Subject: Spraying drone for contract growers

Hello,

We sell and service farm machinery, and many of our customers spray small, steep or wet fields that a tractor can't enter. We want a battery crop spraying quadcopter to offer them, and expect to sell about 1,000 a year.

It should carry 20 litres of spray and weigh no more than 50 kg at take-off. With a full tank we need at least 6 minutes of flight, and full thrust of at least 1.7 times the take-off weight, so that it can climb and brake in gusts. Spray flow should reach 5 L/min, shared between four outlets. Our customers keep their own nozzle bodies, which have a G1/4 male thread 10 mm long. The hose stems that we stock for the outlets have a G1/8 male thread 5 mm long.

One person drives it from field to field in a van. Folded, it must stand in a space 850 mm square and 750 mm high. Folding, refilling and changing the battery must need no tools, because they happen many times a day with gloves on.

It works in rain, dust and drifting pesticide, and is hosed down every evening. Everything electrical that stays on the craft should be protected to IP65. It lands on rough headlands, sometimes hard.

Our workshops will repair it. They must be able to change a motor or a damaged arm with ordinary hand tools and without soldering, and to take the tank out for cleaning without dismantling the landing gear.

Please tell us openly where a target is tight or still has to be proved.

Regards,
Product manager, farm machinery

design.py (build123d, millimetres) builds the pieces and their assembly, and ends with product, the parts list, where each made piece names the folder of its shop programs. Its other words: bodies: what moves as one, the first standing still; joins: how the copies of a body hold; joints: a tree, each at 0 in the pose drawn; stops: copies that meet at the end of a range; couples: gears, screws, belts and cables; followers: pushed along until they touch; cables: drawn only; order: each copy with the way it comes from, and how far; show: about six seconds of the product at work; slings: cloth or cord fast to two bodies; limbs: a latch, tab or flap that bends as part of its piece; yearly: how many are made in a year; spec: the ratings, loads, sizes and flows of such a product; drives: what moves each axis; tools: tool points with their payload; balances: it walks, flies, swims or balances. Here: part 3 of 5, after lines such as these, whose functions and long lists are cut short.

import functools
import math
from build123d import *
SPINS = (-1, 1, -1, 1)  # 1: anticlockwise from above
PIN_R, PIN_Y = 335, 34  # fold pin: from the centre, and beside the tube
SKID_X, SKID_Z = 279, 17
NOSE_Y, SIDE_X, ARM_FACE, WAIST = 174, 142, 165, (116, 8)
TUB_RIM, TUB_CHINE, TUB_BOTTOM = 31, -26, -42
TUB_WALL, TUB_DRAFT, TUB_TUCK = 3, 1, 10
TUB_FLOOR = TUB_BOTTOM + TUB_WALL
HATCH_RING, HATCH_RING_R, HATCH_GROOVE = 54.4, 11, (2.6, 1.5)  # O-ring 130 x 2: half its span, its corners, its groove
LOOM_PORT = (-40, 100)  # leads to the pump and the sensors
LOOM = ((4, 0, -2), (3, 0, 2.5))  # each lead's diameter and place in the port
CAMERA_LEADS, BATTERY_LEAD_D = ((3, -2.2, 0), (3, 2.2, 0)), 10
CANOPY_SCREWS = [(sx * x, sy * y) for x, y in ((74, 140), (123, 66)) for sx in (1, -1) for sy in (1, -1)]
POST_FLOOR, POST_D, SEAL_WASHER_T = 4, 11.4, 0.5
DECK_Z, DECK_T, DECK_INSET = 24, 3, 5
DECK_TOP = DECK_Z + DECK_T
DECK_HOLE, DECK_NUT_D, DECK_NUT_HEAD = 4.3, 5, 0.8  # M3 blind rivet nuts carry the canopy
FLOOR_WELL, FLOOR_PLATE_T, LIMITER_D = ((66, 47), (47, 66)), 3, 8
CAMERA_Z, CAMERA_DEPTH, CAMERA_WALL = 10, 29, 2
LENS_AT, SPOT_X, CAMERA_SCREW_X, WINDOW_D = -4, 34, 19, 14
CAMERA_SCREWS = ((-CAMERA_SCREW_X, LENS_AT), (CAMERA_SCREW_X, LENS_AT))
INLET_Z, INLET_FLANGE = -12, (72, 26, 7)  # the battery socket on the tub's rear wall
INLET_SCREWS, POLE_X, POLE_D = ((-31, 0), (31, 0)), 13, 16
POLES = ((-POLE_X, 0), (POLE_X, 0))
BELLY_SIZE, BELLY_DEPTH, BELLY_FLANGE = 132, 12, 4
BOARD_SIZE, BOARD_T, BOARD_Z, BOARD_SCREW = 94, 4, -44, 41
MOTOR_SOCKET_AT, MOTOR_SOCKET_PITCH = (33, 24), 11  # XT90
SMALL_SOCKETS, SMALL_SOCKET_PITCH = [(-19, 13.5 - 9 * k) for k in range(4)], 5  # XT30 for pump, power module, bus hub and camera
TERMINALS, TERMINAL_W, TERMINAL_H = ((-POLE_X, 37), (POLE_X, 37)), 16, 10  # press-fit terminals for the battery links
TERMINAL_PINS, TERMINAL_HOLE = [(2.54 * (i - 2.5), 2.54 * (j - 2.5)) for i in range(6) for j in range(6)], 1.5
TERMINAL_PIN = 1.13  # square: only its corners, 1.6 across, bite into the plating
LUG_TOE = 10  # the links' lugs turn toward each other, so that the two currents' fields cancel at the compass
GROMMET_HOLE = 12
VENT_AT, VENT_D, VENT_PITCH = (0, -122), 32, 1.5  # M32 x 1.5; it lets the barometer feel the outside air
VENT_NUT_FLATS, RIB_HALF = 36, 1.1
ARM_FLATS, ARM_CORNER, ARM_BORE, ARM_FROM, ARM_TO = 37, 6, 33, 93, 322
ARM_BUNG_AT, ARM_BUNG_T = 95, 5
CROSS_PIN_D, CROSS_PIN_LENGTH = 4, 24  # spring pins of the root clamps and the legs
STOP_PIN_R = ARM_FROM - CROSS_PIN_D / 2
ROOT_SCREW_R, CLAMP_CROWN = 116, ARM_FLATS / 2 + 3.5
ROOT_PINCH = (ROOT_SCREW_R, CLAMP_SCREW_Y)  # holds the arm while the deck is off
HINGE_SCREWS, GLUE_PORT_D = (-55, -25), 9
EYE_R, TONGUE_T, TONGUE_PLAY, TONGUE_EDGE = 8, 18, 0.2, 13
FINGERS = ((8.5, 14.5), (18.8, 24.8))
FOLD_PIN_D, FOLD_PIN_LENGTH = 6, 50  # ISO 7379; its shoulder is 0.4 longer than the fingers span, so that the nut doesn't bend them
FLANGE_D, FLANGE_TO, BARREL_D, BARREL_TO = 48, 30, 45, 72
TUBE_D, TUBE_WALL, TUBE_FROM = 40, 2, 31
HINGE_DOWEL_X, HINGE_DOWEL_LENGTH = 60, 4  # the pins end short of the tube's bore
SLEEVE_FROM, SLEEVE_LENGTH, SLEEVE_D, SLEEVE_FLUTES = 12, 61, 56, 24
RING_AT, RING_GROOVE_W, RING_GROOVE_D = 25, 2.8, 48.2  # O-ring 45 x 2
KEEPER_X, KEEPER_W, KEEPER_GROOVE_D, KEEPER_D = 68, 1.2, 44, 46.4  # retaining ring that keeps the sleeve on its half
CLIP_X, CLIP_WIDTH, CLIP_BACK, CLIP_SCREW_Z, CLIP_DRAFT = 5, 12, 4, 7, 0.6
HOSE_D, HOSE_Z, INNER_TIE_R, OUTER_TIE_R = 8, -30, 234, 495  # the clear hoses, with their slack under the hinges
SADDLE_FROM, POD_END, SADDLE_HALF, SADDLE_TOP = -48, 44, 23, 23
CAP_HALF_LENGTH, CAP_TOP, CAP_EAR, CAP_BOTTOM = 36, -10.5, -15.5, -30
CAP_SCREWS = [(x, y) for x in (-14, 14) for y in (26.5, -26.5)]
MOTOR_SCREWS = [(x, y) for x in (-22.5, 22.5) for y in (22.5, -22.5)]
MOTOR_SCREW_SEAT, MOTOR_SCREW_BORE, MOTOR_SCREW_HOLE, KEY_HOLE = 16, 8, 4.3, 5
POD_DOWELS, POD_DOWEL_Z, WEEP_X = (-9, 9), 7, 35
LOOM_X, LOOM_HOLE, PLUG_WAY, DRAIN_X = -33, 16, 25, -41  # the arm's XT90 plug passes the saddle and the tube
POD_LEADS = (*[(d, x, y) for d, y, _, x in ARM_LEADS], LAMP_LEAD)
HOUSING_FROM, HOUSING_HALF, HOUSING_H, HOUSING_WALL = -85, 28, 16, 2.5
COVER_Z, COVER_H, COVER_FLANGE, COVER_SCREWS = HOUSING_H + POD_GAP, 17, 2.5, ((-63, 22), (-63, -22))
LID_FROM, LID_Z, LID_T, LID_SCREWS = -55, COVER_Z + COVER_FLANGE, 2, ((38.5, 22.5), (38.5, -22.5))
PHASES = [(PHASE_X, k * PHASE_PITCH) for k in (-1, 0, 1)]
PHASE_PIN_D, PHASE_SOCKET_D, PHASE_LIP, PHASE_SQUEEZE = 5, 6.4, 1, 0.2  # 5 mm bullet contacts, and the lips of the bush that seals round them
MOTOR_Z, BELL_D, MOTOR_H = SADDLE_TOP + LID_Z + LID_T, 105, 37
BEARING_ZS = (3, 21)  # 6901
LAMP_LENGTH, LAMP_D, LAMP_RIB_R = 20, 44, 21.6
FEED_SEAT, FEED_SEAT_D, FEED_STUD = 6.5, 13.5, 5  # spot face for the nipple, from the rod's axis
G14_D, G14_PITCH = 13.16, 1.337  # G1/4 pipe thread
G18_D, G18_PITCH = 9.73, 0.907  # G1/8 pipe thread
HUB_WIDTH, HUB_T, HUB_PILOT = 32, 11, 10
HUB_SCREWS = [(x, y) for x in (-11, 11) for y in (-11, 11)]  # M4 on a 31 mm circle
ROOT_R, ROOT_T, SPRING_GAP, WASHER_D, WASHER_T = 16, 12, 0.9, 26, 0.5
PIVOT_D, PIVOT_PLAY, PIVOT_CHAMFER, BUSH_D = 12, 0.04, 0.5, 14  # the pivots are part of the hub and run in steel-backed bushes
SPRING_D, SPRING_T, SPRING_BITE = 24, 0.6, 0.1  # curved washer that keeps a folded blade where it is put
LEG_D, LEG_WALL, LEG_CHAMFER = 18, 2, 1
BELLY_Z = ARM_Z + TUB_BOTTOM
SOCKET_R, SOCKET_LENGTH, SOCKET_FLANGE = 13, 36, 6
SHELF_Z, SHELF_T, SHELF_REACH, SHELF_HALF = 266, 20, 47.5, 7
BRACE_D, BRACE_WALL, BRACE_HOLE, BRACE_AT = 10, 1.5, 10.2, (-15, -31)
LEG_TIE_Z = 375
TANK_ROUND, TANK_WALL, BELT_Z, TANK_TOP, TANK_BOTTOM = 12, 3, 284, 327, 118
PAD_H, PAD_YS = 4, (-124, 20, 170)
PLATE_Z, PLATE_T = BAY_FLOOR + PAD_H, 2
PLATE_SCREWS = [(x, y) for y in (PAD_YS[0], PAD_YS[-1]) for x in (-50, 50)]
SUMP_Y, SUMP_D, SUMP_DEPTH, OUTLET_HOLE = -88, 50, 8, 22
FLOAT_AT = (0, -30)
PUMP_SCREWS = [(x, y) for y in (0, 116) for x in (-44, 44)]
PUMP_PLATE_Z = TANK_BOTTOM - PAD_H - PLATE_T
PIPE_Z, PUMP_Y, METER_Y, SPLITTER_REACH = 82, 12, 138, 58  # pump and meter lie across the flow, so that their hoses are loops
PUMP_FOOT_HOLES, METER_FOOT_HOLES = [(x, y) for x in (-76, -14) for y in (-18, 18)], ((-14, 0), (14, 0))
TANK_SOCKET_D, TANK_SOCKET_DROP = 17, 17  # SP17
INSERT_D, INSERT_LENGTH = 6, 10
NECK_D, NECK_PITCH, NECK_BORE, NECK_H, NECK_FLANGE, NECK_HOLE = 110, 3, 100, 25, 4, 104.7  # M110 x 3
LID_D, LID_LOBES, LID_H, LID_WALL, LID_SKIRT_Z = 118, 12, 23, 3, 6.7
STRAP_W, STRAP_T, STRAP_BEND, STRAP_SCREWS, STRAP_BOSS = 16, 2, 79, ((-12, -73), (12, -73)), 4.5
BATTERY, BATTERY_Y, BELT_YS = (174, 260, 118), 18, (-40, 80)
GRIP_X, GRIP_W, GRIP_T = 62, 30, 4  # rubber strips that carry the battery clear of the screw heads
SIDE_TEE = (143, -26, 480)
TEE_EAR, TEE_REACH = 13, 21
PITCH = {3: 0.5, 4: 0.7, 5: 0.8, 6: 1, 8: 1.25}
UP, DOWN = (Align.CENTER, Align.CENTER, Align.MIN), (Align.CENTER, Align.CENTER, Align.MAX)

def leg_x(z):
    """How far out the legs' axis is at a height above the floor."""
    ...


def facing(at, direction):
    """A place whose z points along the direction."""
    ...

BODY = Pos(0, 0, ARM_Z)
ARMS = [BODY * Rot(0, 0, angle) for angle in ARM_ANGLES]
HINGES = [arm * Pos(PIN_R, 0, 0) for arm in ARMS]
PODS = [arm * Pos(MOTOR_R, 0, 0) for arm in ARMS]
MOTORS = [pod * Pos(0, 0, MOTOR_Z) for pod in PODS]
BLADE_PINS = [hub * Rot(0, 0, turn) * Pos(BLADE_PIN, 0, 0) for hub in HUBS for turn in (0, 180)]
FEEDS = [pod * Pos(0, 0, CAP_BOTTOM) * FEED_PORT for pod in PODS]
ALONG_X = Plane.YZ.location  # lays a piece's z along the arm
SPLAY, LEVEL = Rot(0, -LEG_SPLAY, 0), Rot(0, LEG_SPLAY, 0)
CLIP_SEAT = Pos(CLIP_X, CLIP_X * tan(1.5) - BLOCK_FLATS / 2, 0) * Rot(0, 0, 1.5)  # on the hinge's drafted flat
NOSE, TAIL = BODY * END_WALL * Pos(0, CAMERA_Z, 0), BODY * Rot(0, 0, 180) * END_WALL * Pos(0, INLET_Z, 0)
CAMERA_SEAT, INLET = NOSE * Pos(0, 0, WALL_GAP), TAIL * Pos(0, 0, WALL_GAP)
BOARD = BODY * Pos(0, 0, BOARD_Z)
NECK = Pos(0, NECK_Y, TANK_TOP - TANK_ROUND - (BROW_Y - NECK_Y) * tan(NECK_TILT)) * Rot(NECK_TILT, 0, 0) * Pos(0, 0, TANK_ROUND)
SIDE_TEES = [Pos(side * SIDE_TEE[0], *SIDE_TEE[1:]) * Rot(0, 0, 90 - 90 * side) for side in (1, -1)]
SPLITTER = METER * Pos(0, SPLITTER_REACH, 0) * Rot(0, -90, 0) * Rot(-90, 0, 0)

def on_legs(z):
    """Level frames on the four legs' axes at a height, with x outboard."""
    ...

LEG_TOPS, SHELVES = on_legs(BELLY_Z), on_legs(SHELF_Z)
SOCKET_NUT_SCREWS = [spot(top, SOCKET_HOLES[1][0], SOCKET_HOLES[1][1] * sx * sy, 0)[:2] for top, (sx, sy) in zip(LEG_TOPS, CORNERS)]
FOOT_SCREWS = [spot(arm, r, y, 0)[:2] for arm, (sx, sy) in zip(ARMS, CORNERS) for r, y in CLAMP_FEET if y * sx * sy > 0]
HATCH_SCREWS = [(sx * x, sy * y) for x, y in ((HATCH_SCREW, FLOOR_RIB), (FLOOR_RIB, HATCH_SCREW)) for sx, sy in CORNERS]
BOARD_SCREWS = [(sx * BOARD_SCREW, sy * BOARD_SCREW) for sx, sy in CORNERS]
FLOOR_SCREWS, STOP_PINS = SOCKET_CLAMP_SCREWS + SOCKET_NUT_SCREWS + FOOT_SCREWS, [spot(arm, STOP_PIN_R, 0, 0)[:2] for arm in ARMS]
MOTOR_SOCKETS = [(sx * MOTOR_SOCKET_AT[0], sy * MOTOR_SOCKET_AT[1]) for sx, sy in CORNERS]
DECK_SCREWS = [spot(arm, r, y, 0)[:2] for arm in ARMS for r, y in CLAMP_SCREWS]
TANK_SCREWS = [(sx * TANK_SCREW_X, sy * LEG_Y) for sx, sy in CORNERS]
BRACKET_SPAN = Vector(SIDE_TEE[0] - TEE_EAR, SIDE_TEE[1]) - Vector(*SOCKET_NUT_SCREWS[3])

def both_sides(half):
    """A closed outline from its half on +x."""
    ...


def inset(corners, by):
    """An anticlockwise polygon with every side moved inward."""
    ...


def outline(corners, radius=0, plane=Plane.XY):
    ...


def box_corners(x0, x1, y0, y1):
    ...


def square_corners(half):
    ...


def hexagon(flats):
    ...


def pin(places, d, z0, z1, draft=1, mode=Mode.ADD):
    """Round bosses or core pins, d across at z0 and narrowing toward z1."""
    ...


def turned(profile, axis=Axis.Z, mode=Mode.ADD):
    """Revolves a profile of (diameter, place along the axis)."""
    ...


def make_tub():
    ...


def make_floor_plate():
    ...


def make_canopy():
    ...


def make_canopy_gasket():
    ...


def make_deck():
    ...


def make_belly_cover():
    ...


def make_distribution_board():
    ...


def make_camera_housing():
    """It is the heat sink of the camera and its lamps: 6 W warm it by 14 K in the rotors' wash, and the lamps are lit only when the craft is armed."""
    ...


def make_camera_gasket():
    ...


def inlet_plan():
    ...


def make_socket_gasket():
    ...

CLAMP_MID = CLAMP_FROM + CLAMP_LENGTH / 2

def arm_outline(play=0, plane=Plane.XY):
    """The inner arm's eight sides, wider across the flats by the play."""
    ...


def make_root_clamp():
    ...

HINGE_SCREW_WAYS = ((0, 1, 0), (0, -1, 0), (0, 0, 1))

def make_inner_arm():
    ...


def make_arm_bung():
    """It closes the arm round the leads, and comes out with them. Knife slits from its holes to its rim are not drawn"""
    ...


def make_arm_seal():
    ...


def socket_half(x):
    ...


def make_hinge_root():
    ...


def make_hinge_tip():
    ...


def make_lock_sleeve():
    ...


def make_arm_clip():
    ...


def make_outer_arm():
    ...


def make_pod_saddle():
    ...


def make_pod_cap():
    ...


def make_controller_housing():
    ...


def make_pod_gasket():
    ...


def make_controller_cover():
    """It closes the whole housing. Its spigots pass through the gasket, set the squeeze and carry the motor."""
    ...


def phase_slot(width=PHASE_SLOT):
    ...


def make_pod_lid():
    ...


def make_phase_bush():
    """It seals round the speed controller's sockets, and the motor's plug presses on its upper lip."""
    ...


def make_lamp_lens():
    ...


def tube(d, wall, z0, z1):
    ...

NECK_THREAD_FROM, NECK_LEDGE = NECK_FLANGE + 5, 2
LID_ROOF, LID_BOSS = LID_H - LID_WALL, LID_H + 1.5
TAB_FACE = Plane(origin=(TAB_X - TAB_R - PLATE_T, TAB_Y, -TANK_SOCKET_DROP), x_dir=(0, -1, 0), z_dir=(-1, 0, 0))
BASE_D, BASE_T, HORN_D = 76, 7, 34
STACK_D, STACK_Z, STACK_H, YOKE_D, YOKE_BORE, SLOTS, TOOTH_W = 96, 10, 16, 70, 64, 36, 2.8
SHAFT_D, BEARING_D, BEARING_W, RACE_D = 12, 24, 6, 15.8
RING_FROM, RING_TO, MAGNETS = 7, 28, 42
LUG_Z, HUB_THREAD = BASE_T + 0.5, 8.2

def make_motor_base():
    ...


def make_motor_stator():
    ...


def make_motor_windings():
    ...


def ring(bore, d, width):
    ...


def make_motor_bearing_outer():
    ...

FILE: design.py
@functools.cache
def make_motor_bearing_inner():
    return ring(SHAFT_D, RACE_D, BEARING_W)


@functools.cache
def make_motor_magnet_ring():
    with BuildPart() as rotor:
        turned([(BELL_D - 4, RING_FROM), (BELL_D - 1, RING_FROM), (BELL_D, RING_FROM + 0.5), (BELL_D, RING_TO), (BELL_D - 4, RING_TO)])
        with PolarLocations(STACK_D / 2 + 1.7, MAGNETS), Locations((0, 0, STACK_Z)):
            Box(2.4, 6, STACK_H, align=UP)
    return rotor.part


@functools.cache
def make_motor_bell():
    shoulder = BEARING_ZS[1] + BEARING_W
    with BuildPart() as bell:
        turned([(0, MOTOR_H + 4), (HUB_PILOT - 1, MOTOR_H + 4), (HUB_PILOT - 0.05, MOTOR_H + 3.5), (HUB_PILOT - 0.05, MOTOR_H), (46, MOTOR_H), (98, MOTOR_H - 2), (102, MOTOR_H - 3.5),
                (102, MOTOR_H - 4.5), (BELL_D, MOTOR_H - 5), (BELL_D, RING_TO), (BELL_D - 6, RING_TO), (BELL_D - 8, MOTOR_H - 4.5), (44, MOTOR_H - 3), (42, RING_TO), (RACE_D - 0.4, RING_TO),
                (RACE_D - 0.4, shoulder), (SHAFT_D, shoulder), (SHAFT_D, BEARING_ZS[0]), (RACE_D - 0.4, BEARING_ZS[0]), (RACE_D - 0.4, 0.8), (0, 0.8)])
        pin(HUB_SCREWS, 4, MOTOR_H, MOTOR_H - HUB_THREAD, 0, Mode.SUBTRACT)
    return bell.part


ESC_BOARD_Z, ESC_BOARD_T, ESC_HALF = 9, 2, 14
ESC_TOP, PHASE_FACE = ESC_BOARD_Z + ESC_BOARD_T, LID_Z + PHASE_LIP - PHASE_SQUEEZE


@functools.cache
def make_phase_plug():
    """Three pins under the motor's base. They enter their sockets by 8 mm as the motor is set down, and come out as it is lifted."""
    seat = LID_Z + LID_T
    with BuildPart() as plug:
        extrude(Plane.XY.offset(BASE_T) * phase_slot(), PHASE_FACE - seat - BASE_T)
        pin(PHASES, PHASE_PIN_D, LUG_Z, ESC_TOP + 1 - seat, 0)
        chamfer(plug.edges().group_by(Axis.Z)[0], 0.8)
    return plug.part

@functools.cache
def make_speed_controller():
    with BuildPart() as controller:
        extrude(outline(box_corners(HOUSING_FROM + 6, POD_END - 6, -ESC_HALF, ESC_HALF), 2, Plane.XY.offset(ESC_BOARD_Z)), ESC_BOARD_T)
        extrude(outline(box_corners(-20, 36, 1 - ESC_HALF, ESC_HALF - 1), 2, Plane.XY.offset(HOUSING_WALL)), ESC_BOARD_Z - HOUSING_WALL)  # heat spreader
        with Locations((1, 0, ESC_TOP)), GridLocations(7, 16, 6, 2):  # transistors
            Box(5.5, 8, 2.4, align=UP)
        pin([(-66, -7), (-66, 7)], 12.5, ESC_TOP, COVER_Z + COVER_H - 3, 0)  # capacitors
        pin(PHASES, PHASE_SOCKET_D, ESC_TOP, PHASE_FACE - 0.3, 0)
        pin(PHASES, PHASE_PIN_D, PHASE_FACE, ESC_TOP + 0.5, 0, Mode.SUBTRACT)
    return controller.part


LED_Z = LAMP_LENGTH - 14.5


@functools.cache
def make_arm_lamp():
    with BuildPart() as lamp:
        turned([(0, LED_Z), (29.6, LED_Z), (29.6, LED_Z + 10), (24, LED_Z + 10), (10, LED_Z + 3), (6, LED_Z + 3), (4, LED_Z + 5), (0, LED_Z + 5)])
    return lamp.part


NOZZLE_STUD, VALVE_Z, BAYONET_Z, TIP_Z, WATER_WAY = 10, -35, -56, -74, 7


@functools.cache
def make_nozzle_body():
    with BuildPart() as valve:  # anti-drip valve with its ribbed nut
        turned([(0, 0), (22, 0), (24, -12), (28, -14), (28, -18), (31, -18), (31, -34), (22, -36), (20, -46), (0, -46)], Axis.X)
        with Locations(ALONG_X * Pos(0, 0, -26)), PolarLocations(15.5, 10):
            Box(2.4, 2.4, 14)
    with BuildPart() as body:
        turned([(0, NOZZLE_STUD), (G14_D - 1.5, NOZZLE_STUD), (G14_D, NOZZLE_STUD - 0.8), (G14_D, 0), (17, 0), (17, -18), (23, -19), (23, -22), (20, -23), (20, -50), (23, -51), (23, -53),
                (17, -54), (17, TIP_Z + 4), (0, TIP_Z + 4)])
        extrude(hexagon(19), -8)
        with Locations((0, 0, VALVE_Z)):
            add(valve.part)
        pin([(0, 0)], WATER_WAY, NOZZLE_STUD, TIP_Z, 0, Mode.SUBTRACT)
    return body.part


@functools.cache
def make_nozzle_cap():
    with BuildPart() as cap:
        turned([(0, BAYONET_Z), (27, BAYONET_Z), (29, BAYONET_Z - 1), (29, BAYONET_Z - 5), (27, BAYONET_Z - 6), (27, TIP_Z), (22, TIP_Z - 3), (0, TIP_Z - 3)])
        extrude(outline(both_sides([(19.5, TIP_Z - 2), (19.5, BAYONET_Z - 8), (14, BAYONET_Z - 2)]), 1, Plane.YZ), 1.5, both=True)
        turned([(0, BAYONET_Z), (17, BAYONET_Z), (17, TIP_Z + 1), (11, TIP_Z + 1), (11, TIP_Z - 3), (0, TIP_Z - 3)], mode=Mode.SUBTRACT)
    return cap.part


@functools.cache
def make_nozzle_tip():
    with BuildPart() as tip:
        turned([(WATER_WAY, TIP_Z + 4), (15, TIP_Z + 4), (15, TIP_Z + 1), (11, TIP_Z + 1), (11, TIP_Z - 4), (8, TIP_Z - 6), (1.6, TIP_Z - 6), (1.6, TIP_Z - 4)])
    return tip.part


# Push-in fittings for 8 mm hose
FITTING_D, COLLAR_H, HOSE_BORE, HOSE_SEAT = 14, 5, 5.5, 11
UNION_FROM, UNION_TO = 31, 61


@functools.cache
def make_feed_nipple():
    """G1/8 stud with an O-ring under its collar, and a stem for a push-in fitting; a 4 mm key fits its bore. The O-ring is not drawn"""
    tip, collar = UNION_FROM + HOSE_SEAT - FEED_SEAT, FEED_SEAT_D - 0.5
    with BuildPart() as nipple:
        turned([(0, -FEED_STUD), (G18_D - 1.2, -FEED_STUD), (G18_D, 0.6 - FEED_STUD), (G18_D, 0), (collar, 0), (collar, 5), (HOSE_D, 7), (HOSE_D, tip - 0.5), (HOSE_D - 1, tip), (0, tip)])
        extrude(hexagon(4), tip, both=True, mode=Mode.SUBTRACT)
    return nipple.part


def fitting_socket(mouth):
    """One socket of a push-in fitting, from the fitting's middle along z."""
    with BuildPart() as socket:
        turned([(0, 0), (12, 0), (12, mouth - HOSE_SEAT), (FITTING_D, mouth - HOSE_SEAT + 1), (FITTING_D, mouth), (0, mouth)])
    with BuildPart() as bore:
        turned([(0, 0), (HOSE_BORE, 0), (HOSE_BORE, mouth - HOSE_SEAT), (HOSE_D, mouth - HOSE_SEAT), (HOSE_D, mouth - 3), (11, mouth - 3), (11, mouth), (0, mouth)])
    return socket.part, bore.part


UNION_WAYS, TEE_WAYS = ((0, 0, 1), (0, 0, -1)), ((0, 1, 0), (0, -1, 0), (0, 0, -1))
UNION_HALF = (UNION_TO - UNION_FROM) / 2


@functools.cache
def make_hose_union():
    socket, bore = fitting_socket(UNION_HALF)
    with BuildPart() as union, Locations(*[facing((0, 0, 0), out) for out in UNION_WAYS]):
        add(socket)
        add(bore, mode=Mode.SUBTRACT)
    return union.part


TEE_EAR_Z = BELLY_Z - SOCKET_FLANGE - SIDE_TEE[2]


@functools.cache
def make_hose_tee():
    socket, bore = fitting_socket(TEE_REACH)
    with BuildPart() as tee:
        Box(13, 13, 13)
        extrude(outline(box_corners(-TEE_EAR - 4, 0, -4, 4), 3, Plane.XY.offset(TEE_EAR_Z)), 8)
        with Locations(*[facing((0, 0, 0), out) for out in TEE_WAYS]):
            add(socket)
            add(bore, mode=Mode.SUBTRACT)
        pin([(-TEE_EAR, 0)], 3, TEE_EAR_Z, TEE_EAR_Z + 8, 0, Mode.SUBTRACT)
    return tee.part


@functools.cache
def make_release_collar():
    with BuildPart() as collar:
        turned([(HOSE_D + 0.2, -3), (11, -3), (11, 2), (FITTING_D + 1, 2), (FITTING_D + 1, COLLAR_H - 1), (FITTING_D - 1, COLLAR_H), (HOSE_D + 0.2, COLLAR_H)])
    return collar.part


TIE_W, TIE_T, LEG_EYE = 4.8, 1.4, 19


def hose_tie(bundle, around, reach):
    """A cable tie round a tube, with a saddle whose eye carries the hose."""
    with BuildPart() as tie:
        with BuildSketch():
            add(around)
            with Locations((0, -reach / 2)):
                Rectangle(4, reach)
            with Locations((0, -reach)):
                Circle(HOSE_D / 2 + TIE_T)
                Circle(HOSE_D / 2 + 0.1, mode=Mode.SUBTRACT)
            add(bundle, mode=Mode.SUBTRACT)
        extrude(amount=TIE_W / 2, both=True)
    return tie.part


def disc(d):
    with BuildSketch() as sketch:
        Circle(d / 2)
    return sketch.sketch


@functools.cache
def make_inner_tie():
    return hose_tie(arm_outline(), arm_outline(2 * TIE_T), -HOSE_Z)


@functools.cache
def make_outer_tie():
    return hose_tie(disc(TUBE_D), disc(TUBE_D + 2 * TIE_T), -HOSE_Z)


@functools.cache
def make_leg_tie():
    return hose_tie(disc(LEG_D), disc(LEG_D + 2 * TIE_T), LEG_EYE)


# Pump, flow meter and tank fittings
HANGING = PUMP_PLATE_Z - PIPE_Z
PUMP_PORT, PUMP_TAIL, METER_PORT, STRAINER_PORT = 34, -86, 28, 30
SUCTION_D, SUCTION_SEAT, BUNG_BORE, BARB_D, BARB_Z = 12, 14, 16, 17.4, TANK_WALL + 3


def along_y(profile, mode=Mode.ADD):
    revolve(outline([(d / 2, s) for d, s in profile]).faces(), Axis.Y, mode=mode)


def make_pump():
    with BuildPart() as pump:
        turned([(0, PUMP_TAIL), (42, PUMP_TAIL), (46, PUMP_TAIL + 2), (46, -36), (52, -34), (52, -14), (0, -14)], Axis.X)
        extrude(outline(box_corners(-25, 25, -25, 25), 9, Plane.YZ.offset(-14)), 30)  # valve head
        along_y([(0, -PUMP_PORT), (18, -PUMP_PORT), (18, 0), (FITTING_D, 0), (FITTING_D, PUMP_PORT), (0, PUMP_PORT)])
        extrude(outline(box_corners(PUMP_TAIL + 3, -8, -24, 24), 4, Plane.XY.offset(HANGING)), -8)
        pin(PUMP_FOOT_HOLES, 4, HANGING, HANGING - 7.5, 0, Mode.SUBTRACT)
        along_y([(0, -PUMP_PORT), (SUCTION_D, -PUMP_PORT), (SUCTION_D, SUCTION_SEAT - PUMP_PORT), (HOSE_BORE, SUCTION_SEAT + 2 - PUMP_PORT), (HOSE_BORE, PUMP_PORT - HOSE_SEAT),
                 (HOSE_D, PUMP_PORT - HOSE_SEAT), (HOSE_D, PUMP_PORT), (0, PUMP_PORT)], Mode.SUBTRACT)
        turned([(0, PUMP_TAIL), (6.06, PUMP_TAIL), (6.06, -78), (27, -78), (27, -42), (6.06, -42), (6.06, -33), (34, -33), (34, -17), (0, -17)], Axis.X, Mode.SUBTRACT)
    return pump.part


def make_pump_rotor():
    with BuildPart() as rotor:
        turned([(0, PUMP_TAIL + 1), (6, PUMP_TAIL + 1), (6, -77.9), (26, -77.9), (26, -42.1), (6, -42.1), (6, -20), (0, -20)], Axis.X)
        with Locations(Pos(-25, 0, 2) * ALONG_X):  # eccentric with its ball bearing
            Cylinder(11, 8)
    return rotor.part


METER_SPIGOT = SPLITTER_REACH - TEE_REACH + HOSE_SEAT


def make_flow_meter():
    with BuildPart() as meter:
        pin([(0, 0)], 36, -12, 14, 0)
        extrude(outline(box_corners(-20, 20, -9, 9), 4, Plane.XY.offset(HANGING)), 14 - HANGING)
        along_y([(0, -METER_PORT), (FITTING_D, -METER_PORT), (FITTING_D, METER_PORT), (HOSE_D, METER_PORT), (HOSE_D, METER_SPIGOT), (0, METER_SPIGOT)])
        pin(METER_FOOT_HOLES, 4, HANGING, HANGING - 7.5, 0, Mode.SUBTRACT)
        along_y([(0, -METER_PORT), (HOSE_D, -METER_PORT), (HOSE_D, HOSE_SEAT - METER_PORT), (HOSE_BORE, HOSE_SEAT - METER_PORT), (HOSE_BORE, METER_SPIGOT), (0, METER_SPIGOT)], Mode.SUBTRACT)
    return meter.part


BUNG_FLANGE = 2


@functools.cache
def make_tank_bung():
    with BuildPart() as bung:
        turned([(BUNG_BORE - 0.6, -BUNG_FLANGE), (30, -BUNG_FLANGE), (30, 0), (OUTLET_HOLE + 0.4, 0), (OUTLET_HOLE + 0.4, TANK_WALL), (OUTLET_HOLE + 2, TANK_WALL), (OUTLET_HOLE - 1, TANK_WALL + 3),
                (BUNG_BORE - 0.6, TANK_WALL + 3)])
    return bung.part


SUMP_Z = TANK_BOTTOM - SUMP_DEPTH


def make_outlet_filter():
    port = PIPE_Z - SUMP_Z
    with BuildPart() as socket:
        along_y([(0, 0), (18, 0), (18, STRAINER_PORT), (0, STRAINER_PORT)])
    with BuildPart() as bore:
        along_y([(0, 0), (9, 0), (9, STRAINER_PORT - SUCTION_SEAT), (SUCTION_D, STRAINER_PORT - SUCTION_SEAT), (SUCTION_D, STRAINER_PORT), (0, STRAINER_PORT)])
    with BuildPart() as bowl:
        turned([(0, BARB_Z + 2), (BUNG_BORE - 1, BARB_Z + 2), (BARB_D, BARB_Z), (BUNG_BORE, BARB_Z), (BUNG_BORE, -BUNG_FLANGE), (34, -BUNG_FLANGE), (34, -12), (27, -14), (25, -38), (18, -40), (12, -50), (0, -50)])
        with Locations((0, 0, port)):
            add(socket.part)
            add(bore.part, mode=Mode.SUBTRACT)
        pin([(0, 0)], 12, BARB_Z + 2, port - 8, 0, Mode.SUBTRACT)
    return bowl.part


SWITCH_FOOT = -10


def make_float_switch():
    with BuildPart() as switch:
        turned([(0, SWITCH_FOOT), (22, SWITCH_FOOT), (24, -BUNG_FLANGE), (BUNG_BORE, -BUNG_FLANGE), (BUNG_BORE, BARB_Z), (BARB_D, BARB_Z), (BUNG_BORE - 1, BARB_Z + 2), (6, 9), (6, 12), (15, 12), (15, 28), (6, 28), (6, 34), (10, 34), (10, 36), (0, 36)])
    return switch.part


def make_filler_strainer():
    with BuildPart() as basket:
        turned([(0, -32), (78, -32), (96, NECK_LEDGE), (NECK_BORE - 0.4, NECK_LEDGE), (NECK_BORE - 0.4, NECK_LEDGE + 2), (94, NECK_LEDGE + 2), (76.4, -30.8), (0, -30.8)])
        with GridLocations(9, 9, 6, 6):
            Box(3, 3, 80, mode=Mode.SUBTRACT)
    return basket.part


def make_cap_vent():
    eye = LID_BOSS + STRAP_T
    with BuildPart() as vent:
        turned([(2, LID_ROOF - 3), (9, LID_ROOF - 3), (11.6, LID_ROOF), (10.2, LID_ROOF), (10.2, eye), (24, eye), (23, eye + 1.5), (2, eye + 2)])
    return vent.part


# Battery
PLATE_TOP = PLATE_Z + PLATE_T
BATTERY_Z, BATTERY_SEAM, BATTERY_RIB = PLATE_TOP + GRIP_T, 48, 2
WEB_W, WEB_T = 25, 1.5
BATTERY_LEAD_X, BATTERY_LEAD_Z = BATTERY_LEAD_D / 2, 96  # the pair lies side by side


def make_battery():
    half, length, height = BATTERY[0] / 2, BATTERY[1], BATTERY[2]
    with BuildSketch() as panel:
        with Locations((0, height / 2)):
            Rectangle(2 * BATTERY_SEAM - 6, height - 22)
            for angle in (90, 38, -38):
                Rectangle(160, 3, rotation=angle, mode=Mode.SUBTRACT)
            with GridLocations(1, 34, 1, 2):
                Rectangle(160, 3, mode=Mode.SUBTRACT)
    with BuildPart() as battery:
        extrude(outline(both_sides([(half - 8, 0), (half, 8), (half, height - 8), (half - 8, height)]), 3, Plane.XZ), length / 2, both=True)
        chamfer(battery.edges().group_by(Axis.Y)[0] + battery.edges().group_by(Axis.Y)[-1], 2)
        extrude(Plane.XZ.offset(length / 2) * panel.sketch, -BATTERY_RIB, mode=Mode.SUBTRACT)
        for side in (1, -1):
            with Locations((side * BATTERY_SEAM, -length / 2, height / 2), (side * BATTERY_SEAM, length / 2, height / 2)):  # seams of the end caps
                Box(2, 3, height, mode=Mode.SUBTRACT)
            with Locations((side * BATTERY_SEAM, 0, height)):
                Box(2, length, 3, mode=Mode.SUBTRACT)
            with Locations(*[(side * half, -length / 2 + 32, z) for z in (18, 28, 38, 80, 90, 100)]):  # grip ribs
                Box(5, 44, 4, mode=Mode.SUBTRACT)
            extrude(outline([(side * x, y - length / 2) for x, y in ((half - 1, 10), (half + 9, 18), (half + 9, 46), (half - 1, 54))][::side], 2, Plane.XY.offset(height / 2 - 6)), 12)  # handles
    return battery.part


@functools.cache
def make_battery_strap():
    half, height = BATTERY[0] / 2, BATTERY[2]
    loop = both_sides([(half, PLATE_Z - BATTERY_Z), (half, height - 7), (half - 7, height)])
    with BuildPart() as strap:
        extrude(outline(inset(loop, -WEB_T), plane=Plane.XZ), WEB_W / 2, both=True)
        extrude(outline(loop, plane=Plane.XZ), WEB_W / 2, both=True, mode=Mode.SUBTRACT)
        with Locations((-half - 1.5 * WEB_T, 0, height - 20)):  # the tail turns back through the buckle and laps the side
            Box(WEB_T, WEB_W, height - 30, align=DOWN)
            Box(2 * WEB_T, WEB_W + 6, 10, align=UP)
    return strap.part


@functools.cache
def make_grip_strip():
    with BuildPart() as strip:
        Box(GRIP_W, BATTERY[1] - 20, GRIP_T, align=UP)
    return strip.part


# Plugs
PLUG_SHELL, PLUG_WALL, PLUG_PIN_D = (52, 22), 2, 10
PLUG_FLOOR, PLUG_FACE, PLUG_END = INLET_FLANGE[2], 30, 56
PLUG_BOOT, POLE_FLAT, POLE_BOLT = (0, -26, 46), 3, -16  # where the plug's leads leave; the flats on the socket's posts, and their M8 holes


def keyed(length, width):
    """A plug's outline, keyed by two cut corners."""
    return outline([(-length / 2, -width / 2), (length / 2 - width / 3, -width / 2), (length / 2, -width / 6), (length / 2, width / 6), (length / 2 - width / 3, width / 2), (-length / 2, width / 2)])


def make_battery_socket():
    """The craft's half. Its pins are dead when it is open, and end 6 mm inside the keyed shroud; its posts pass the tub's wall."""
    with BuildPart() as socket:
        extrude(inlet_plan(), PLUG_FLOOR)
        extrude(keyed(*PLUG_SHELL), PLUG_FACE)
        extrude(Plane.XY.offset(PLUG_FLOOR) * keyed(*[size - 2 * PLUG_WALL for size in PLUG_SHELL]), PLUG_FACE, mode=Mode.SUBTRACT)
        pin(POLES, PLUG_PIN_D, PLUG_FLOOR, PLUG_FACE - 6, 0)
        pin(POLES, POLE_D, 0, POLE_BOLT - 8, 0)
        extrude(outline(box_corners(-30, 30, POLE_FLAT, POLE_D), plane=Plane.XY.offset(POLE_BOLT + 9)), -20, mode=Mode.SUBTRACT)
        with Locations(*[(x, 0, POLE_BOLT) for x, _ in POLES]):
            Cylinder(4, 2 * POLE_D, rotation=(90, 0, 0), mode=Mode.SUBTRACT)
        pin(INLET_SCREWS, 4, 0, PLUG_FLOOR - 1, 0, Mode.SUBTRACT)
    return socket.part


def make_battery_plug():
    """The pack's half. Its live contacts are sleeves that begin 6 mm down the two bores, and its leads leave downward."""
    _, boot, level = PLUG_BOOT
    with BuildPart() as plug:
        extrude(Plane.XY.offset(PLUG_FACE) * keyed(*PLUG_SHELL), PLUG_END - PLUG_FACE)
        extrude(Plane.XY.offset(PLUG_FACE) * keyed(*[size - 2 * PLUG_WALL - 0.4 for size in PLUG_SHELL]), PLUG_FLOOR + 0.5 - PLUG_FACE)
        extrude(outline(box_corners(-13, 13, level - 8, level + 8), 6, Plane.XZ), -boot)
        pin(POLES, PLUG_PIN_D, PLUG_FLOOR, PLUG_FACE - 4, 0, Mode.SUBTRACT)
    return plug.part


@functools.cache
def make_board_terminal():
    with BuildPart() as terminal:
        Box(TERMINAL_W, TERMINAL_W, TERMINAL_H, align=UP)
        with BuildSketch(), Locations(*TERMINAL_PINS):
            Rectangle(TERMINAL_PIN, TERMINAL_PIN)
        extrude(amount=0.5 - BOARD_T)
        pin([(0, 0)], 8, TERMINAL_H, 0.5, 0, Mode.SUBTRACT)
    return terminal.part


PALM_W, PALM_T, LUG_REACH, LUG_D, LUG_BORE, LUG_BARREL, LUG_WASHER_T = 14, 2, 27, 9, 7, 13, 1.6


@functools.cache
def make_link_lug():
    mouth = Plane.YZ.offset(LUG_REACH) * Pos(0, LUG_D / 2)
    with BuildPart() as lug:
        Cylinder(PALM_W / 2, PALM_T, align=UP)
        extrude(outline(box_corners(0, PALM_W / 2 + 1, -PALM_W / 2, PALM_W / 2)), PALM_T)
        loft([outline(box_corners(-PALM_W / 2, PALM_W / 2, 0, PALM_T), 0.4, Plane.YZ.offset(PALM_W / 2 + 1)),
              outline(box_corners(-LUG_D / 2, LUG_D / 2, 0, LUG_D), LUG_D / 2 - 0.1, Plane.YZ.offset(LUG_REACH - LUG_BARREL))])
        extrude(mouth * disc(LUG_D), -LUG_BARREL)
        extrude(mouth * disc(LUG_BORE), 1 - LUG_BARREL, mode=Mode.SUBTRACT)
        pin([(0, 0)], 8.4, 0, PALM_T, 0, Mode.SUBTRACT)
    return lug.part


TANK_SOCKET_BACK, COUPLING_D, COUPLING_FROM, COUPLING_TO, TANK_PLUG_END = -12, 20, 3, 11, 50


def make_tank_socket():
    """Its pins, which are dead when it is open, and the keyway between them are not drawn"""
    with BuildPart() as socket:
        turned([(0, TANK_SOCKET_BACK), (TANK_SOCKET_D, TANK_SOCKET_BACK), (TANK_SOCKET_D, 0), (24, 0), (24, COUPLING_FROM), (COUPLING_D, COUPLING_FROM), (COUPLING_D, COUPLING_TO),
                (14, COUPLING_TO), (14, COUPLING_FROM), (0, COUPLING_FROM)])
    return socket.part


def make_tank_plug():
    with BuildPart() as plug:
        turned([(0, COUPLING_FROM + 0.5), (13.8, COUPLING_FROM + 0.5), (13.8, COUPLING_TO), (COUPLING_D, COUPLING_TO), (COUPLING_D, COUPLING_FROM + 1), (25, COUPLING_FROM + 1), (25, 19),
                (20, 20), (20, 38), (17, 39), (17, TANK_PLUG_END - 2), (13, TANK_PLUG_END), (0, TANK_PLUG_END)])
    return plug.part


XT90, XT30 = (22, 11, 14, MOTOR_SOCKET_PITCH, 4.4), (10.2, 5.2, 8, SMALL_SOCKET_PITCH, 1.7)  # length, width, height, pitch, pin


def power_plug(size, socket):
    """A two-pole plug with its pins downward."""
    length, width, height, pitch, d = size
    poles = ((-pitch / 2, 0), (pitch / 2, 0))
    with BuildPart() as plug:
        extrude(keyed(length, width), height)
        pin(poles, d, 0, -BOARD_T - 1.5 if socket else -0.6 * height, 0)
        if socket:
            pin(poles, d, height, 0.3 * height, 0, Mode.SUBTRACT)
    return plug.part


@functools.cache
def make_arm_socket():
    return power_plug(XT90, True)


@functools.cache
def make_arm_plug():
    return power_plug(XT90, False)


@functools.cache
def make_small_socket():
    return power_plug(XT30, True)


@functools.cache
def make_small_plug():
    return power_plug(XT30, False)


# Avionics on the deck: x, y, width, length, height
CONTROLLER, POWER_MODULE, BUS_HUB, RECEIVER = (0, 0, 44, 72, 18), (0, 100, 50, 36, 14), (0, -88, 56, 28, 12), (92, 0, 26, 44, 12)
GNSS_Y, GNSS_D, GNSS_H = -140, 44, 12


def module(size):
    width, length, height = size[2:]
    with BuildPart() as case:
        extrude(outline(box_corners(-width / 2, width / 2, -length / 2, length / 2), 3), height)
        chamfer(case.edges().group_by(Axis.Z)[-1], 1.5)
        with Locations((0, 0, height)), GridLocations(5, 1, 4, 1):
            Box(2, length / 2, 1.6, mode=Mode.SUBTRACT)
    return case.part


def make_flight_controller():
    return module(CONTROLLER)


def make_power_module():
    return module(POWER_MODULE)


def make_bus_hub():
    return module(BUS_HUB)


def make_radio_receiver():
    return module(RECEIVER)


def make_satellite_receiver():
    with BuildPart() as puck:
        Cylinder(GNSS_D / 2, GNSS_H, align=UP)
        fillet(puck.edges().sort_by(Axis.Z)[-1], 4)
    return puck.part


WINDOW_Z, CAMERA_BACK = CAMERA_DEPTH - CAMERA_WALL, 10


def make_camera():
    with BuildPart() as camera:
        extrude(outline(box_corners(-10, 10, -9, 9), 2, Plane.XY.offset(CAMERA_BACK)), WINDOW_Z - CAMERA_BACK)
        extrude(outline(box_corners(-SPOT_X - 4, SPOT_X + 4, 5.6, 9), plane=Plane.XY.offset(CAMERA_BACK + 3)), 2)  # carrier of the two lamps
        turned([(0, WINDOW_Z), (WINDOW_D, WINDOW_Z), (WINDOW_D, CAMERA_DEPTH + 8), (11, CAMERA_DEPTH + 8), (8, CAMERA_DEPTH + 7), (0, CAMERA_DEPTH + 7.6)])
    return camera.part


@functools.cache
def make_spot_lamp():
    with BuildPart() as lamp:
        turned([(0, CAMERA_BACK + 5), (17, CAMERA_BACK + 5), (17, WINDOW_Z), (WINDOW_D, WINDOW_Z), (WINDOW_D, CAMERA_DEPTH), (8, CAMERA_DEPTH + 1.2), (0, CAMERA_DEPTH + 1.5)])
    return lamp.part


# ================================================================ Standard parts
CAP_HEADS = {3: (5.5, 3, 2.5), 4: (7, 4, 3), 5: (8.5, 5, 4), 8: (13, 8, 6)}  # diameter, height, key
BUTTON_HEADS = {3: (5.7, 1.65, 2), 4: (7.6, 2.2, 2.5), 5: (9.5, 2.75, 3), 6: (10.5, 3.3, 4)}
LOCK_NUTS = {3: (5.5, 2.4, 4), 4: (7, 3.2, 5), 5: (8, 4.7, 6.2)}  # across flats, thread, height


def screw(m, length, head, key):
    """A shank under a head of the given profile, with a hexagon socket."""
    top = head[-1][1]
    with BuildPart() as part:
        turned([(0, -length), (m - PITCH[m], -length), (m, PITCH[m] / 2 - length), *head, (0, top)])
        extrude(Plane.XY.offset(top) * hexagon(key), -0.45 * m, mode=Mode.SUBTRACT)
    return part.part


@functools.cache
def cap_screw(m, length):
    d, height, key = CAP_HEADS[m]
    return screw(m, length, [(m, 0), (d, 0), (d, 0.9 * height), (0.9 * d, height)], key)


@functools.cache
def button_screw(m, length):
    d, height, key = BUTTON_HEADS[m]
    return screw(m, length, [(m, 0), (d, 0), (d, 0.15 * height), (0.8 * d, 0.65 * height), (0.45 * d, height)], key)


@functools.cache
def countersunk_screw(m, length):
    return screw(m, length, [(m, -0.62 * m), (2.24 * m, 0)], BUTTON_HEADS[m][2])


@functools.cache
def tapping_screw(length):
    with BuildPart() as part:
        turned([(0, -length), (0.6, -length), (2.9, 2.3 - length), (2.9, 0), (5.5, 0), (5.5, 1.4), (3.6, 2.4), (0, 2.4)])
        with Locations((0, 0, 2.4)), PolarLocations(0, 2, 0, 180):
            Box(3, 0.6, 2.6, mode=Mode.SUBTRACT)
    return part.part


@functools.cache
def lock_nut(m):
    flats, thread, height = LOCK_NUTS[m]
    with BuildPart() as nut:
        extrude(hexagon(flats), thread)
        pin([(0, 0)], 0.94 * flats, thread, height, 12)
        pin([(0, 0)], m, 0, height, 0, Mode.SUBTRACT)
    return nut.part


def panel_nut(d, flats, height):
    with BuildPart() as nut:
        extrude(hexagon(flats), height)
        pin([(0, 0)], d, 0, height, 0, Mode.SUBTRACT)
    return nut.part


FOLD_PIN_NECK, FOLD_PIN_THREAD = 2.4, 9.5


@functools.cache
def make_fold_pin():
    """It stands on the end of its shoulder, where the nut comes up solid at 3 N m."""
    top = FOLD_PIN_LENGTH + 4.5
    with BuildPart() as part:
        turned([(0, -FOLD_PIN_THREAD), (4.2, -FOLD_PIN_THREAD), (5, 0.4 - FOLD_PIN_THREAD), (5, -FOLD_PIN_NECK), (3.9, -FOLD_PIN_NECK), (3.9, 0), (FOLD_PIN_D, 0), (FOLD_PIN_D, FOLD_PIN_LENGTH),
                (10, FOLD_PIN_LENGTH), (10, top - 0.5), (9, top), (0, top)])
        extrude(Plane.XY.offset(top) * hexagon(3), -2.5, mode=Mode.SUBTRACT)
    return part.part


@functools.cache
def set_screw(m, length):
    return screw(m, length, [(m, 0)], m / 2)


DECK_NUT_THREAD = (-4.5, -8.2)


@functools.cache
def rivet_nut():
    """The collar that it folds under the deck is not drawn"""
    start, end = DECK_NUT_THREAD
    with BuildPart() as nut:
        turned([(3, end), (DECK_NUT_D - 0.8, end), (DECK_NUT_D, end + 0.4), (DECK_NUT_D, 0), (8, 0), (8, DECK_NUT_HEAD), (3.7, DECK_NUT_HEAD), (3.7, start), (3, start)])
    return nut.part


@functools.cache
def insert():
    with BuildPart() as part:
        tube(INSERT_D, 0.5, -INSERT_LENGTH, 0)
    return part.part


@functools.cache
def spring_washer():
    half, rise = SPRING_D / 2, SPRING_GAP + 2 * SPRING_BITE - SPRING_T
    with BuildPart() as part:
        with BuildSketch(Plane.XZ):
            with BuildLine():
                low, high = (ThreePointArc((-half - 0.2, z), (0, z + rise), (half + 0.2, z)) for z in (0, SPRING_T))
                Line(low @ 0, high @ 0)
                Line(low @ 1, high @ 1)
            make_face()
        extrude(amount=SPRING_D, both=True)
        Cylinder(half, 4, mode=Mode.INTERSECT)
        Cylinder(PIVOT_D / 2 + 0.2, 4, mode=Mode.SUBTRACT)
    return part.part


@functools.cache
def spring_pin(d, length):
    with BuildPart() as part:
        turned([(0.6 * d, -length), (0.8 * d, -length), (d, 0.15 * d - length), (d, -0.15 * d), (0.8 * d, 0), (0.6 * d, 0)])
        with Locations((d / 2, 0, 0)):
            Box(d, 0.12 * d, length, align=DOWN, mode=Mode.SUBTRACT)
    return part.part


@functools.cache
def o_ring():
    with BuildPart() as part:
        Torus(BARREL_D / 2 + 1, 1)
    return part.part


def make_hatch_ring():
    path = outline(square_corners(HATCH_RING), HATCH_RING_R).wire()
    with BuildPart() as part:
        sweep(Plane(origin=path @ 0, z_dir=path % 0) * disc(2), path)
    return part.part


@functools.cache
def grommet(leads, hole=GROMMET_HOLE, wall=TUB_WALL):
    """Its holes, one for each (diameter, x, y), are a tenth narrower than the leads."""
    waist, flange = hole + 1.2, hole + 4
    with BuildPart() as part:
        turned([(0, 2.5), (hole - 1, 2.5), (waist + 1, 0), (waist, 0), (waist, -wall), (flange, -wall), (flange, -wall - 1.5), (flange - 2, -wall - 2.5), (0, -wall - 2.5)])
        for d, x, y in leads:
            pin([(x, y)], 0.9 * d, 2.5, -wall - 2.5, 0, Mode.SUBTRACT)
    return part.part


VENT_STUD, VENT_NUT_H = 10, 5


def make_hull_vent():
    """Air passes from six side ports to its bore. The membrane across the bore, which keeps water out, and the O-ring under its hexagon are not drawn"""
    with BuildPart() as vent:
        turned([(0, VENT_STUD), (VENT_D - 1.5, VENT_STUD), (VENT_D, VENT_STUD - 0.8), (VENT_D, 0), (38, 0), (38, -11), (35, -13), (0, -13)])
        extrude(hexagon(40), -5)
        pin([(0, 0)], 26, VENT_STUD, -10, 0, Mode.SUBTRACT)
        with Locations((0, 0, -8.5)), PolarLocations(0, 3, 0, 180):
            Box(40, 10, 2, mode=Mode.SUBTRACT)
    return vent.part


@functools.cache
def make_sleeve_keeper():
    with BuildPart() as keeper:
        add(ring(KEEPER_GROOVE_D, KEEPER_D, KEEPER_W))
        with Locations((KEEPER_D / 2, 0, 0)):
            Box(6, 4, 6, mode=Mode.SUBTRACT)
    return keeper.part


# ================================================================ Where the pieces go
WORLD, FLIP = Pos(0, 0, 0), Rot(180, 0, 0)
TOWARD_Y, FROM_Y = Rot(-90, 0, 0), Rot(90, 0, 0)  # z along +y, and along -y


def each(frames, *places):
    return [frame * place for frame in frames for place in places]


def on_level(points, z, turn=WORLD):
    return [Pos(x, y, z) * turn for x, y in points]


LEGS, TANK_CLAMPS = each(LEG_TOPS, SPLAY), each(SHELVES, SPLAY)
SKIDS = [Rot(0, 0, turn) * Pos(SKID_X, 0, SKID_Z) * SPLAY * FROM_Y for turn in (0, 180)]
BRACES = [Rot(0, 0, turn) * Pos(leg_x(SHELF_Z) + BRACE_AT[0], 0, SHELF_Z + BRACE_AT[1]) * FROM_Y for turn in (0, 180)]
LEG_TIES = [frame * SPLAY * Rot(0, 0, turn) for frame, turn in zip(on_legs(LEG_TIE_Z)[1:], (180, 0, 180))]
SLEEVES = each(HINGES, Pos(SLEEVE_FROM, 0, 0) * ALONG_X)
CLIPS = each(HINGES, CLIP_SEAT)
HOUSINGS, LAMPS = each(PODS, Pos(0, 0, SADDLE_TOP)), each(PODS, Pos(POD_END, 0, 0) * ALONG_X)
UNIONS, TEES = each(FEEDS, Pos(0, 0, UNION_FROM + UNION_HALF)), [*SIDE_TEES, SPLITTER]
BRACKETS = [Pos(*SOCKET_NUT_SCREWS[k], BELLY_Z - SOCKET_FLANGE) * Rot(0, 0, math.degrees(math.atan2(BRACKET_SPAN.Y, side * BRACKET_SPAN.X))) for k, side in ((3, 1), (2, -1))]
BELLY, DECK, CAP = BODY * Pos(0, 0, TUB_BOTTOM), BODY * Pos(0, 0, DECK_TOP), NECK * Pos(0, 0, LID_SKIRT_Z)
ARM_SOCKETS, SMALL_SOCKET_PLACES = each([BOARD], *on_level(MOTOR_SOCKETS, BOARD_T)), each([BOARD], *on_level(SMALL_SOCKETS, BOARD_T))
BOARD_TERMINALS = each([BOARD], *on_level(TERMINALS, BOARD_T))

LUGS = ([at * Pos(0, 0, TERMINAL_H) * Rot(0, 0, 90 + side * LUG_TOE) for at, side in zip(BOARD_TERMINALS, (-1, 1))]
        + [INLET * Pos(-side * POLE_X, POLE_FLAT, POLE_BOLT) * TOWARD_Y * Rot(0, 0, 90 - side * LUG_TOE) for side in (-1, 1)])
OUTLET, FLOAT = Pos(0, SUMP_Y, SUMP_Z) * Rot(0, 0, 90), Pos(*FLOAT_AT, TANK_BOTTOM)
TANK_SOCKET = Pos(0, 0, PUMP_PLATE_Z) * TAB_FACE.location
FOLD_PINS = each(HINGES, Pos(0, PIN_Y, FINGERS[1][1] - FOLD_PIN_LENGTH))
INSERTS = on_level(PLATE_SCREWS, PLATE_Z) + on_level(TANK_SCREWS, SHELF_Z, FLIP) + on_level(PUMP_SCREWS, TANK_BOTTOM - PAD_H, FLIP)
HINGE_SCREW_SEATS = [facing(Vector(x, 0, 0) + Vector(out) * socket_half(x), out) for x in HINGE_SCREWS for out in HINGE_SCREW_WAYS]
UNDER_FLANGE, BLADE_Z = BELLY_Z - SOCKET_FLANGE, HUB_T + WASHER_T + ROOT_T / 2
NUT_SCREW_SEATS = [Pos(x, y, UNDER_FLANGE - (PLATE_T if y < 0 else 0)) * FLIP for x, y in SOCKET_NUT_SCREWS]
PINS_OF = {spin: [at for k, at in enumerate(BLADE_PINS) if SPINS[k // 2] == spin] for spin in (1, -1)}

if __name__ == "__main__":
    assembly = Compound(children=[
        BODY * make_tub(),  # Tub-1
        BODY * Pos(0, 0, TUB_RIM) * make_canopy_gasket(),  # Canopy gasket-1
        BODY * make_canopy(),  # Canopy-1
        *[at * ring(3.2, 7, SEAL_WASHER_T) for at in each([DECK], *on_level(CANOPY_SCREWS, POST_FLOOR))],  # Canopy washer
        *[at * cap_screw(3, 14) for at in each([DECK], *on_level(CANOPY_SCREWS, POST_FLOOR + SEAL_WASHER_T))],  # Canopy screw
        DECK * Pos(0, 0, -DECK_T) * make_deck(),  # Deck-1
        *[at * rivet_nut() for at in each([DECK], *on_level(CANOPY_SCREWS, 0))],  # Deck nut
        *[at * cap_screw(4, 35) for at in each([DECK], *on_level(DECK_SCREWS, 0))],  # Deck screw
        DECK * Pos(*CONTROLLER[:2]) * make_flight_controller(),  # Flight controller-1
        DECK * Pos(*POWER_MODULE[:2]) * make_power_module(),  # Power module-1
        DECK * Pos(*BUS_HUB[:2]) * make_bus_hub(),  # Bus hub-1
        DECK * Pos(*RECEIVER[:2]) * make_radio_receiver(),  # Radio receiver-1
        DECK * Pos(0, GNSS_Y) * make_satellite_receiver(),  # Satellite receiver-1
        NOSE * make_camera_gasket(),  # Camera gasket-1
        CAMERA_SEAT * make_camera_housing(),  # Camera housing-1
        CAMERA_SEAT * Pos(0, LENS_AT) * make_camera(),  # Camera-1
        *[CAMERA_SEAT * Pos(x, LENS_AT) * make_spot_lamp() for x in (-SPOT_X, SPOT_X)],  # Spot lamp
        *[CAMERA_SEAT * at * cap_screw(3, 14) for at in on_level(CAMERA_SCREWS, POST_FLOOR)],  # Camera screw
        *[NOSE * at * ring(3.2, 7, SEAL_WASHER_T) for at in on_level(CAMERA_SCREWS, -TUB_WALL, FLIP)],  # Camera washer
        *[NOSE * at * lock_nut(3) for at in on_level(CAMERA_SCREWS, -TUB_WALL - SEAL_WASHER_T, FLIP)],  # Camera nut
        NOSE * Pos(0, LENS_AT, -TUB_WALL) * FLIP * grommet(CAMERA_LEADS),  # Camera grommet-1
        BELLY * make_belly_cover(),  # Belly cover-1
        BELLY * Pos(0, 0, 1 - HATCH_GROOVE[1]) * make_hatch_ring(),  # Hatch ring-1
        *[BELLY * at * tapping_screw(13) for at in on_level(HATCH_SCREWS, -BELLY_FLANGE, FLIP)],  # Hatch screw
        BELLY * Pos(*VENT_AT, 0) * make_hull_vent(),  # Hull vent-1
        BELLY * Pos(*VENT_AT, TUB_WALL) * panel_nut(VENT_D, VENT_NUT_FLATS, VENT_NUT_H),  # Vent nut-1
        BELLY * Pos(*LOOM_PORT, TUB_WALL) * grommet(LOOM),  # Loom grommet-1
        BOARD * make_distribution_board(),  # Distribution board-1
        *[BOARD * at * tapping_screw(9.5) for at in on_level(BOARD_SCREWS, BOARD_T)],  # Board screw
        *[at * make_arm_socket() for at in ARM_SOCKETS],  # Arm socket
        *[at * Pos(0, 0, XT90[2]) * make_arm_plug() for at in ARM_SOCKETS],  # Arm plug
        *[at * make_small_socket() for at in SMALL_SOCKET_PLACES],  # Small socket
        *[at * Pos(0, 0, XT30[2]) * make_small_plug() for at in SMALL_SOCKET_PLACES],  # Small plug
        *[at * make_board_terminal() for at in BOARD_TERMINALS],  # Board terminal
        TAIL * make_socket_gasket(),  # Socket gasket-1
        INLET * make_battery_socket(),  # Battery socket-1
        *[TAIL * at * ring(4.3, 9, 0.8) for at in on_level(INLET_SCREWS, -TUB_WALL, FLIP)],  # Plug washer
        *[TAIL * at * cap_screw(4, 10) for at in on_level(INLET_SCREWS, -TUB_WALL - 0.8, FLIP)],  # Plug screw
        INLET * make_battery_plug(),  # Battery plug-1
        *[at * make_link_lug() for at in LUGS],  # Link lug
        *[at * Pos(0, 0, PALM_T) * ring(8.4, 16, LUG_WASHER_T) for at in LUGS],  # Lug washer
        *[at * Pos(0, 0, PALM_T + LUG_WASHER_T) * cap_screw(8, 12) for at in LUGS],  # Lug screw

        *[BELLY * at * ring(4.3, LIMITER_D, TUB_WALL) for at in on_level(FLOOR_SCREWS, 0)],  # Floor limiter
        BODY * Pos(0, 0, TUB_FLOOR) * make_floor_plate(),  # Floor plate-1
        *[arm * Pos(CLAMP_MID, 0, 0) * make_root_clamp() for arm in ARMS],  # Root clamp
        *[arm * Pos(STOP_PIN_R, 0, TUB_FLOOR + 0.3) * FLIP * spring_pin(CROSS_PIN_D, CROSS_PIN_LENGTH) for arm in ARMS],  # Stop pin
        *[BELLY * at * cap_screw(4, 12) for at in on_level(FOOT_SCREWS, 0, FLIP)],  # Foot screw
        *[arm * Pos(*ROOT_PINCH, DECK_Z) * cap_screw(4, 35) for arm in ARMS],  # Root pinch screw
        *[arm * Pos(ROOT_SCREW_R, 0, CLAMP_CROWN) * cap_screw(4, 8) for arm in ARMS],  # Root screw
        *[arm * Pos(ARM_FACE, 0, 0) * ALONG_X * make_arm_seal() for arm in ARMS],  # Arm seal
        *[arm * Pos(ARM_FROM, 0, 0) * make_inner_arm() for arm in ARMS],  # Inner arm
        *[arm * Pos(ARM_BUNG_AT, 0, 0) * ALONG_X * make_arm_bung() for arm in ARMS],  # Arm bung
        *[arm * Pos(INNER_TIE_R, 0, 0) * ALONG_X * make_inner_tie() for arm in ARMS],  # Inner tie
        *[at * make_hinge_root() for at in HINGES],  # Hinge root
        *[at * countersunk_screw(4, 8) for at in each(HINGES, *HINGE_SCREW_SEATS)],  # Hinge screw
        *[at * make_arm_clip() for at in CLIPS],  # Arm clip
        *[at * Pos(0, -CLIP_BACK, z) * FROM_Y * button_screw(3, 10) for at in CLIPS for z in (-CLIP_SCREW_Z, CLIP_SCREW_Z)],  # Clip screw
        *[at * make_fold_pin() for at in FOLD_PINS],  # Fold pin
        *[at * FLIP * ring(5.3, 10, 1) for at in FOLD_PINS],  # Fold washer
        *[at * FLIP * Pos(0, 0, 1) * lock_nut(5) for at in FOLD_PINS],  # Fold nut
        *[at * make_hinge_tip() for at in HINGES],  # Hinge tip
        *[at * Pos(0, PIN_Y, z) * ring(FOLD_PIN_D + 0.05, 8, 6) for at in HINGES for z in (TONGUE_T / 2 - 6, -TONGUE_T / 2)],  # Fold bush
        *[at * make_lock_sleeve() for at in SLEEVES],  # Lock sleeve
        *[at * Pos(0, 0, RING_AT) * o_ring() for at in SLEEVES],  # Sleeve ring
        *[at * Pos(KEEPER_X, 0, 0) * ALONG_X * make_sleeve_keeper() for at in HINGES],  # Sleeve keeper
        *[at * Pos(TUBE_FROM, 0, 0) * make_outer_arm() for at in HINGES],  # Outer arm
        *[at * Pos(HINGE_DOWEL_X, 0, 0) * turn * Pos(0, 0, BARREL_D / 2 - 0.3) * spring_pin(3, HINGE_DOWEL_LENGTH) for at in HINGES for turn in (TOWARD_Y, FROM_Y)],  # Hinge pin
        *[arm * Pos(OUTER_TIE_R, 0, 0) * ALONG_X * make_outer_tie() for arm in ARMS],  # Outer tie

        *[at * make_pod_saddle() for at in PODS],  # Pod saddle
        *[at * Pos(x, 0, POD_DOWEL_Z) * turn * Pos(0, 0, SADDLE_HALF) * set_screw(3, 6) for at in PODS for turn in (TOWARD_Y, FROM_Y) for x in POD_DOWELS],  # Pod pin
        *[at * make_pod_cap() for at in PODS],  # Pod cap
        *[at * cap_screw(4, 12) for at in each(PODS, *on_level(CAP_SCREWS, CAP_EAR, FLIP))],  # Pod screw
        *[at * make_controller_housing() for at in HOUSINGS],  # Controller housing
        *[at * Pos(LOOM_X, 0, HOUSING_WALL) * grommet(POD_LEADS, LOOM_HOLE, HOUSING_WALL) for at in HOUSINGS],  # Loom bush
        *[at * make_speed_controller() for at in HOUSINGS],  # Speed controller
        *[at * Pos(0, 0, HOUSING_H) * make_pod_gasket() for at in HOUSINGS],  # Pod gasket
        *[at * Pos(0, 0, COVER_Z) * make_controller_cover() for at in HOUSINGS],  # Controller cover
        *[at * cap_screw(3, 10) for at in each(HOUSINGS, *on_level(COVER_SCREWS, LID_Z))],  # Cover screw
        *[at * Pos(0, 0, LID_Z) * make_pod_lid() for at in HOUSINGS],  # Pod lid
        *[at * button_screw(3, 12) for at in each(HOUSINGS, *on_level(LID_SCREWS, LID_Z + LID_T))],  # Lid screw
        *[at * Pos(0, 0, COVER_Z) * make_phase_bush() for at in HOUSINGS],  # Phase bush
        *[at * cap_screw(4, 35) for at in each(PODS, *on_level(MOTOR_SCREWS, MOTOR_SCREW_SEAT, FLIP))],  # Motor screw
        *[at * make_lamp_lens() for at in LAMPS],  # Lamp lens
        *[at * make_arm_lamp() for at in LAMPS],  # Arm lamp
        *[at * make_motor_base() for at in MOTORS],  # Motor base
        *[at * make_motor_stator() for at in MOTORS],  # Motor stator
        *[at * make_motor_windings() for at in MOTORS],  # Motor windings
        *[at * make_phase_plug() for at in MOTORS],  # Phase plug
        *[at * Pos(0, 0, z) * make_motor_bearing_outer() for at in MOTORS for z in BEARING_ZS],  # Motor bearing outer
        *[at * Pos(0, 0, z) * make_motor_bearing_inner() for at in MOTORS for z in BEARING_ZS],  # Motor bearing inner
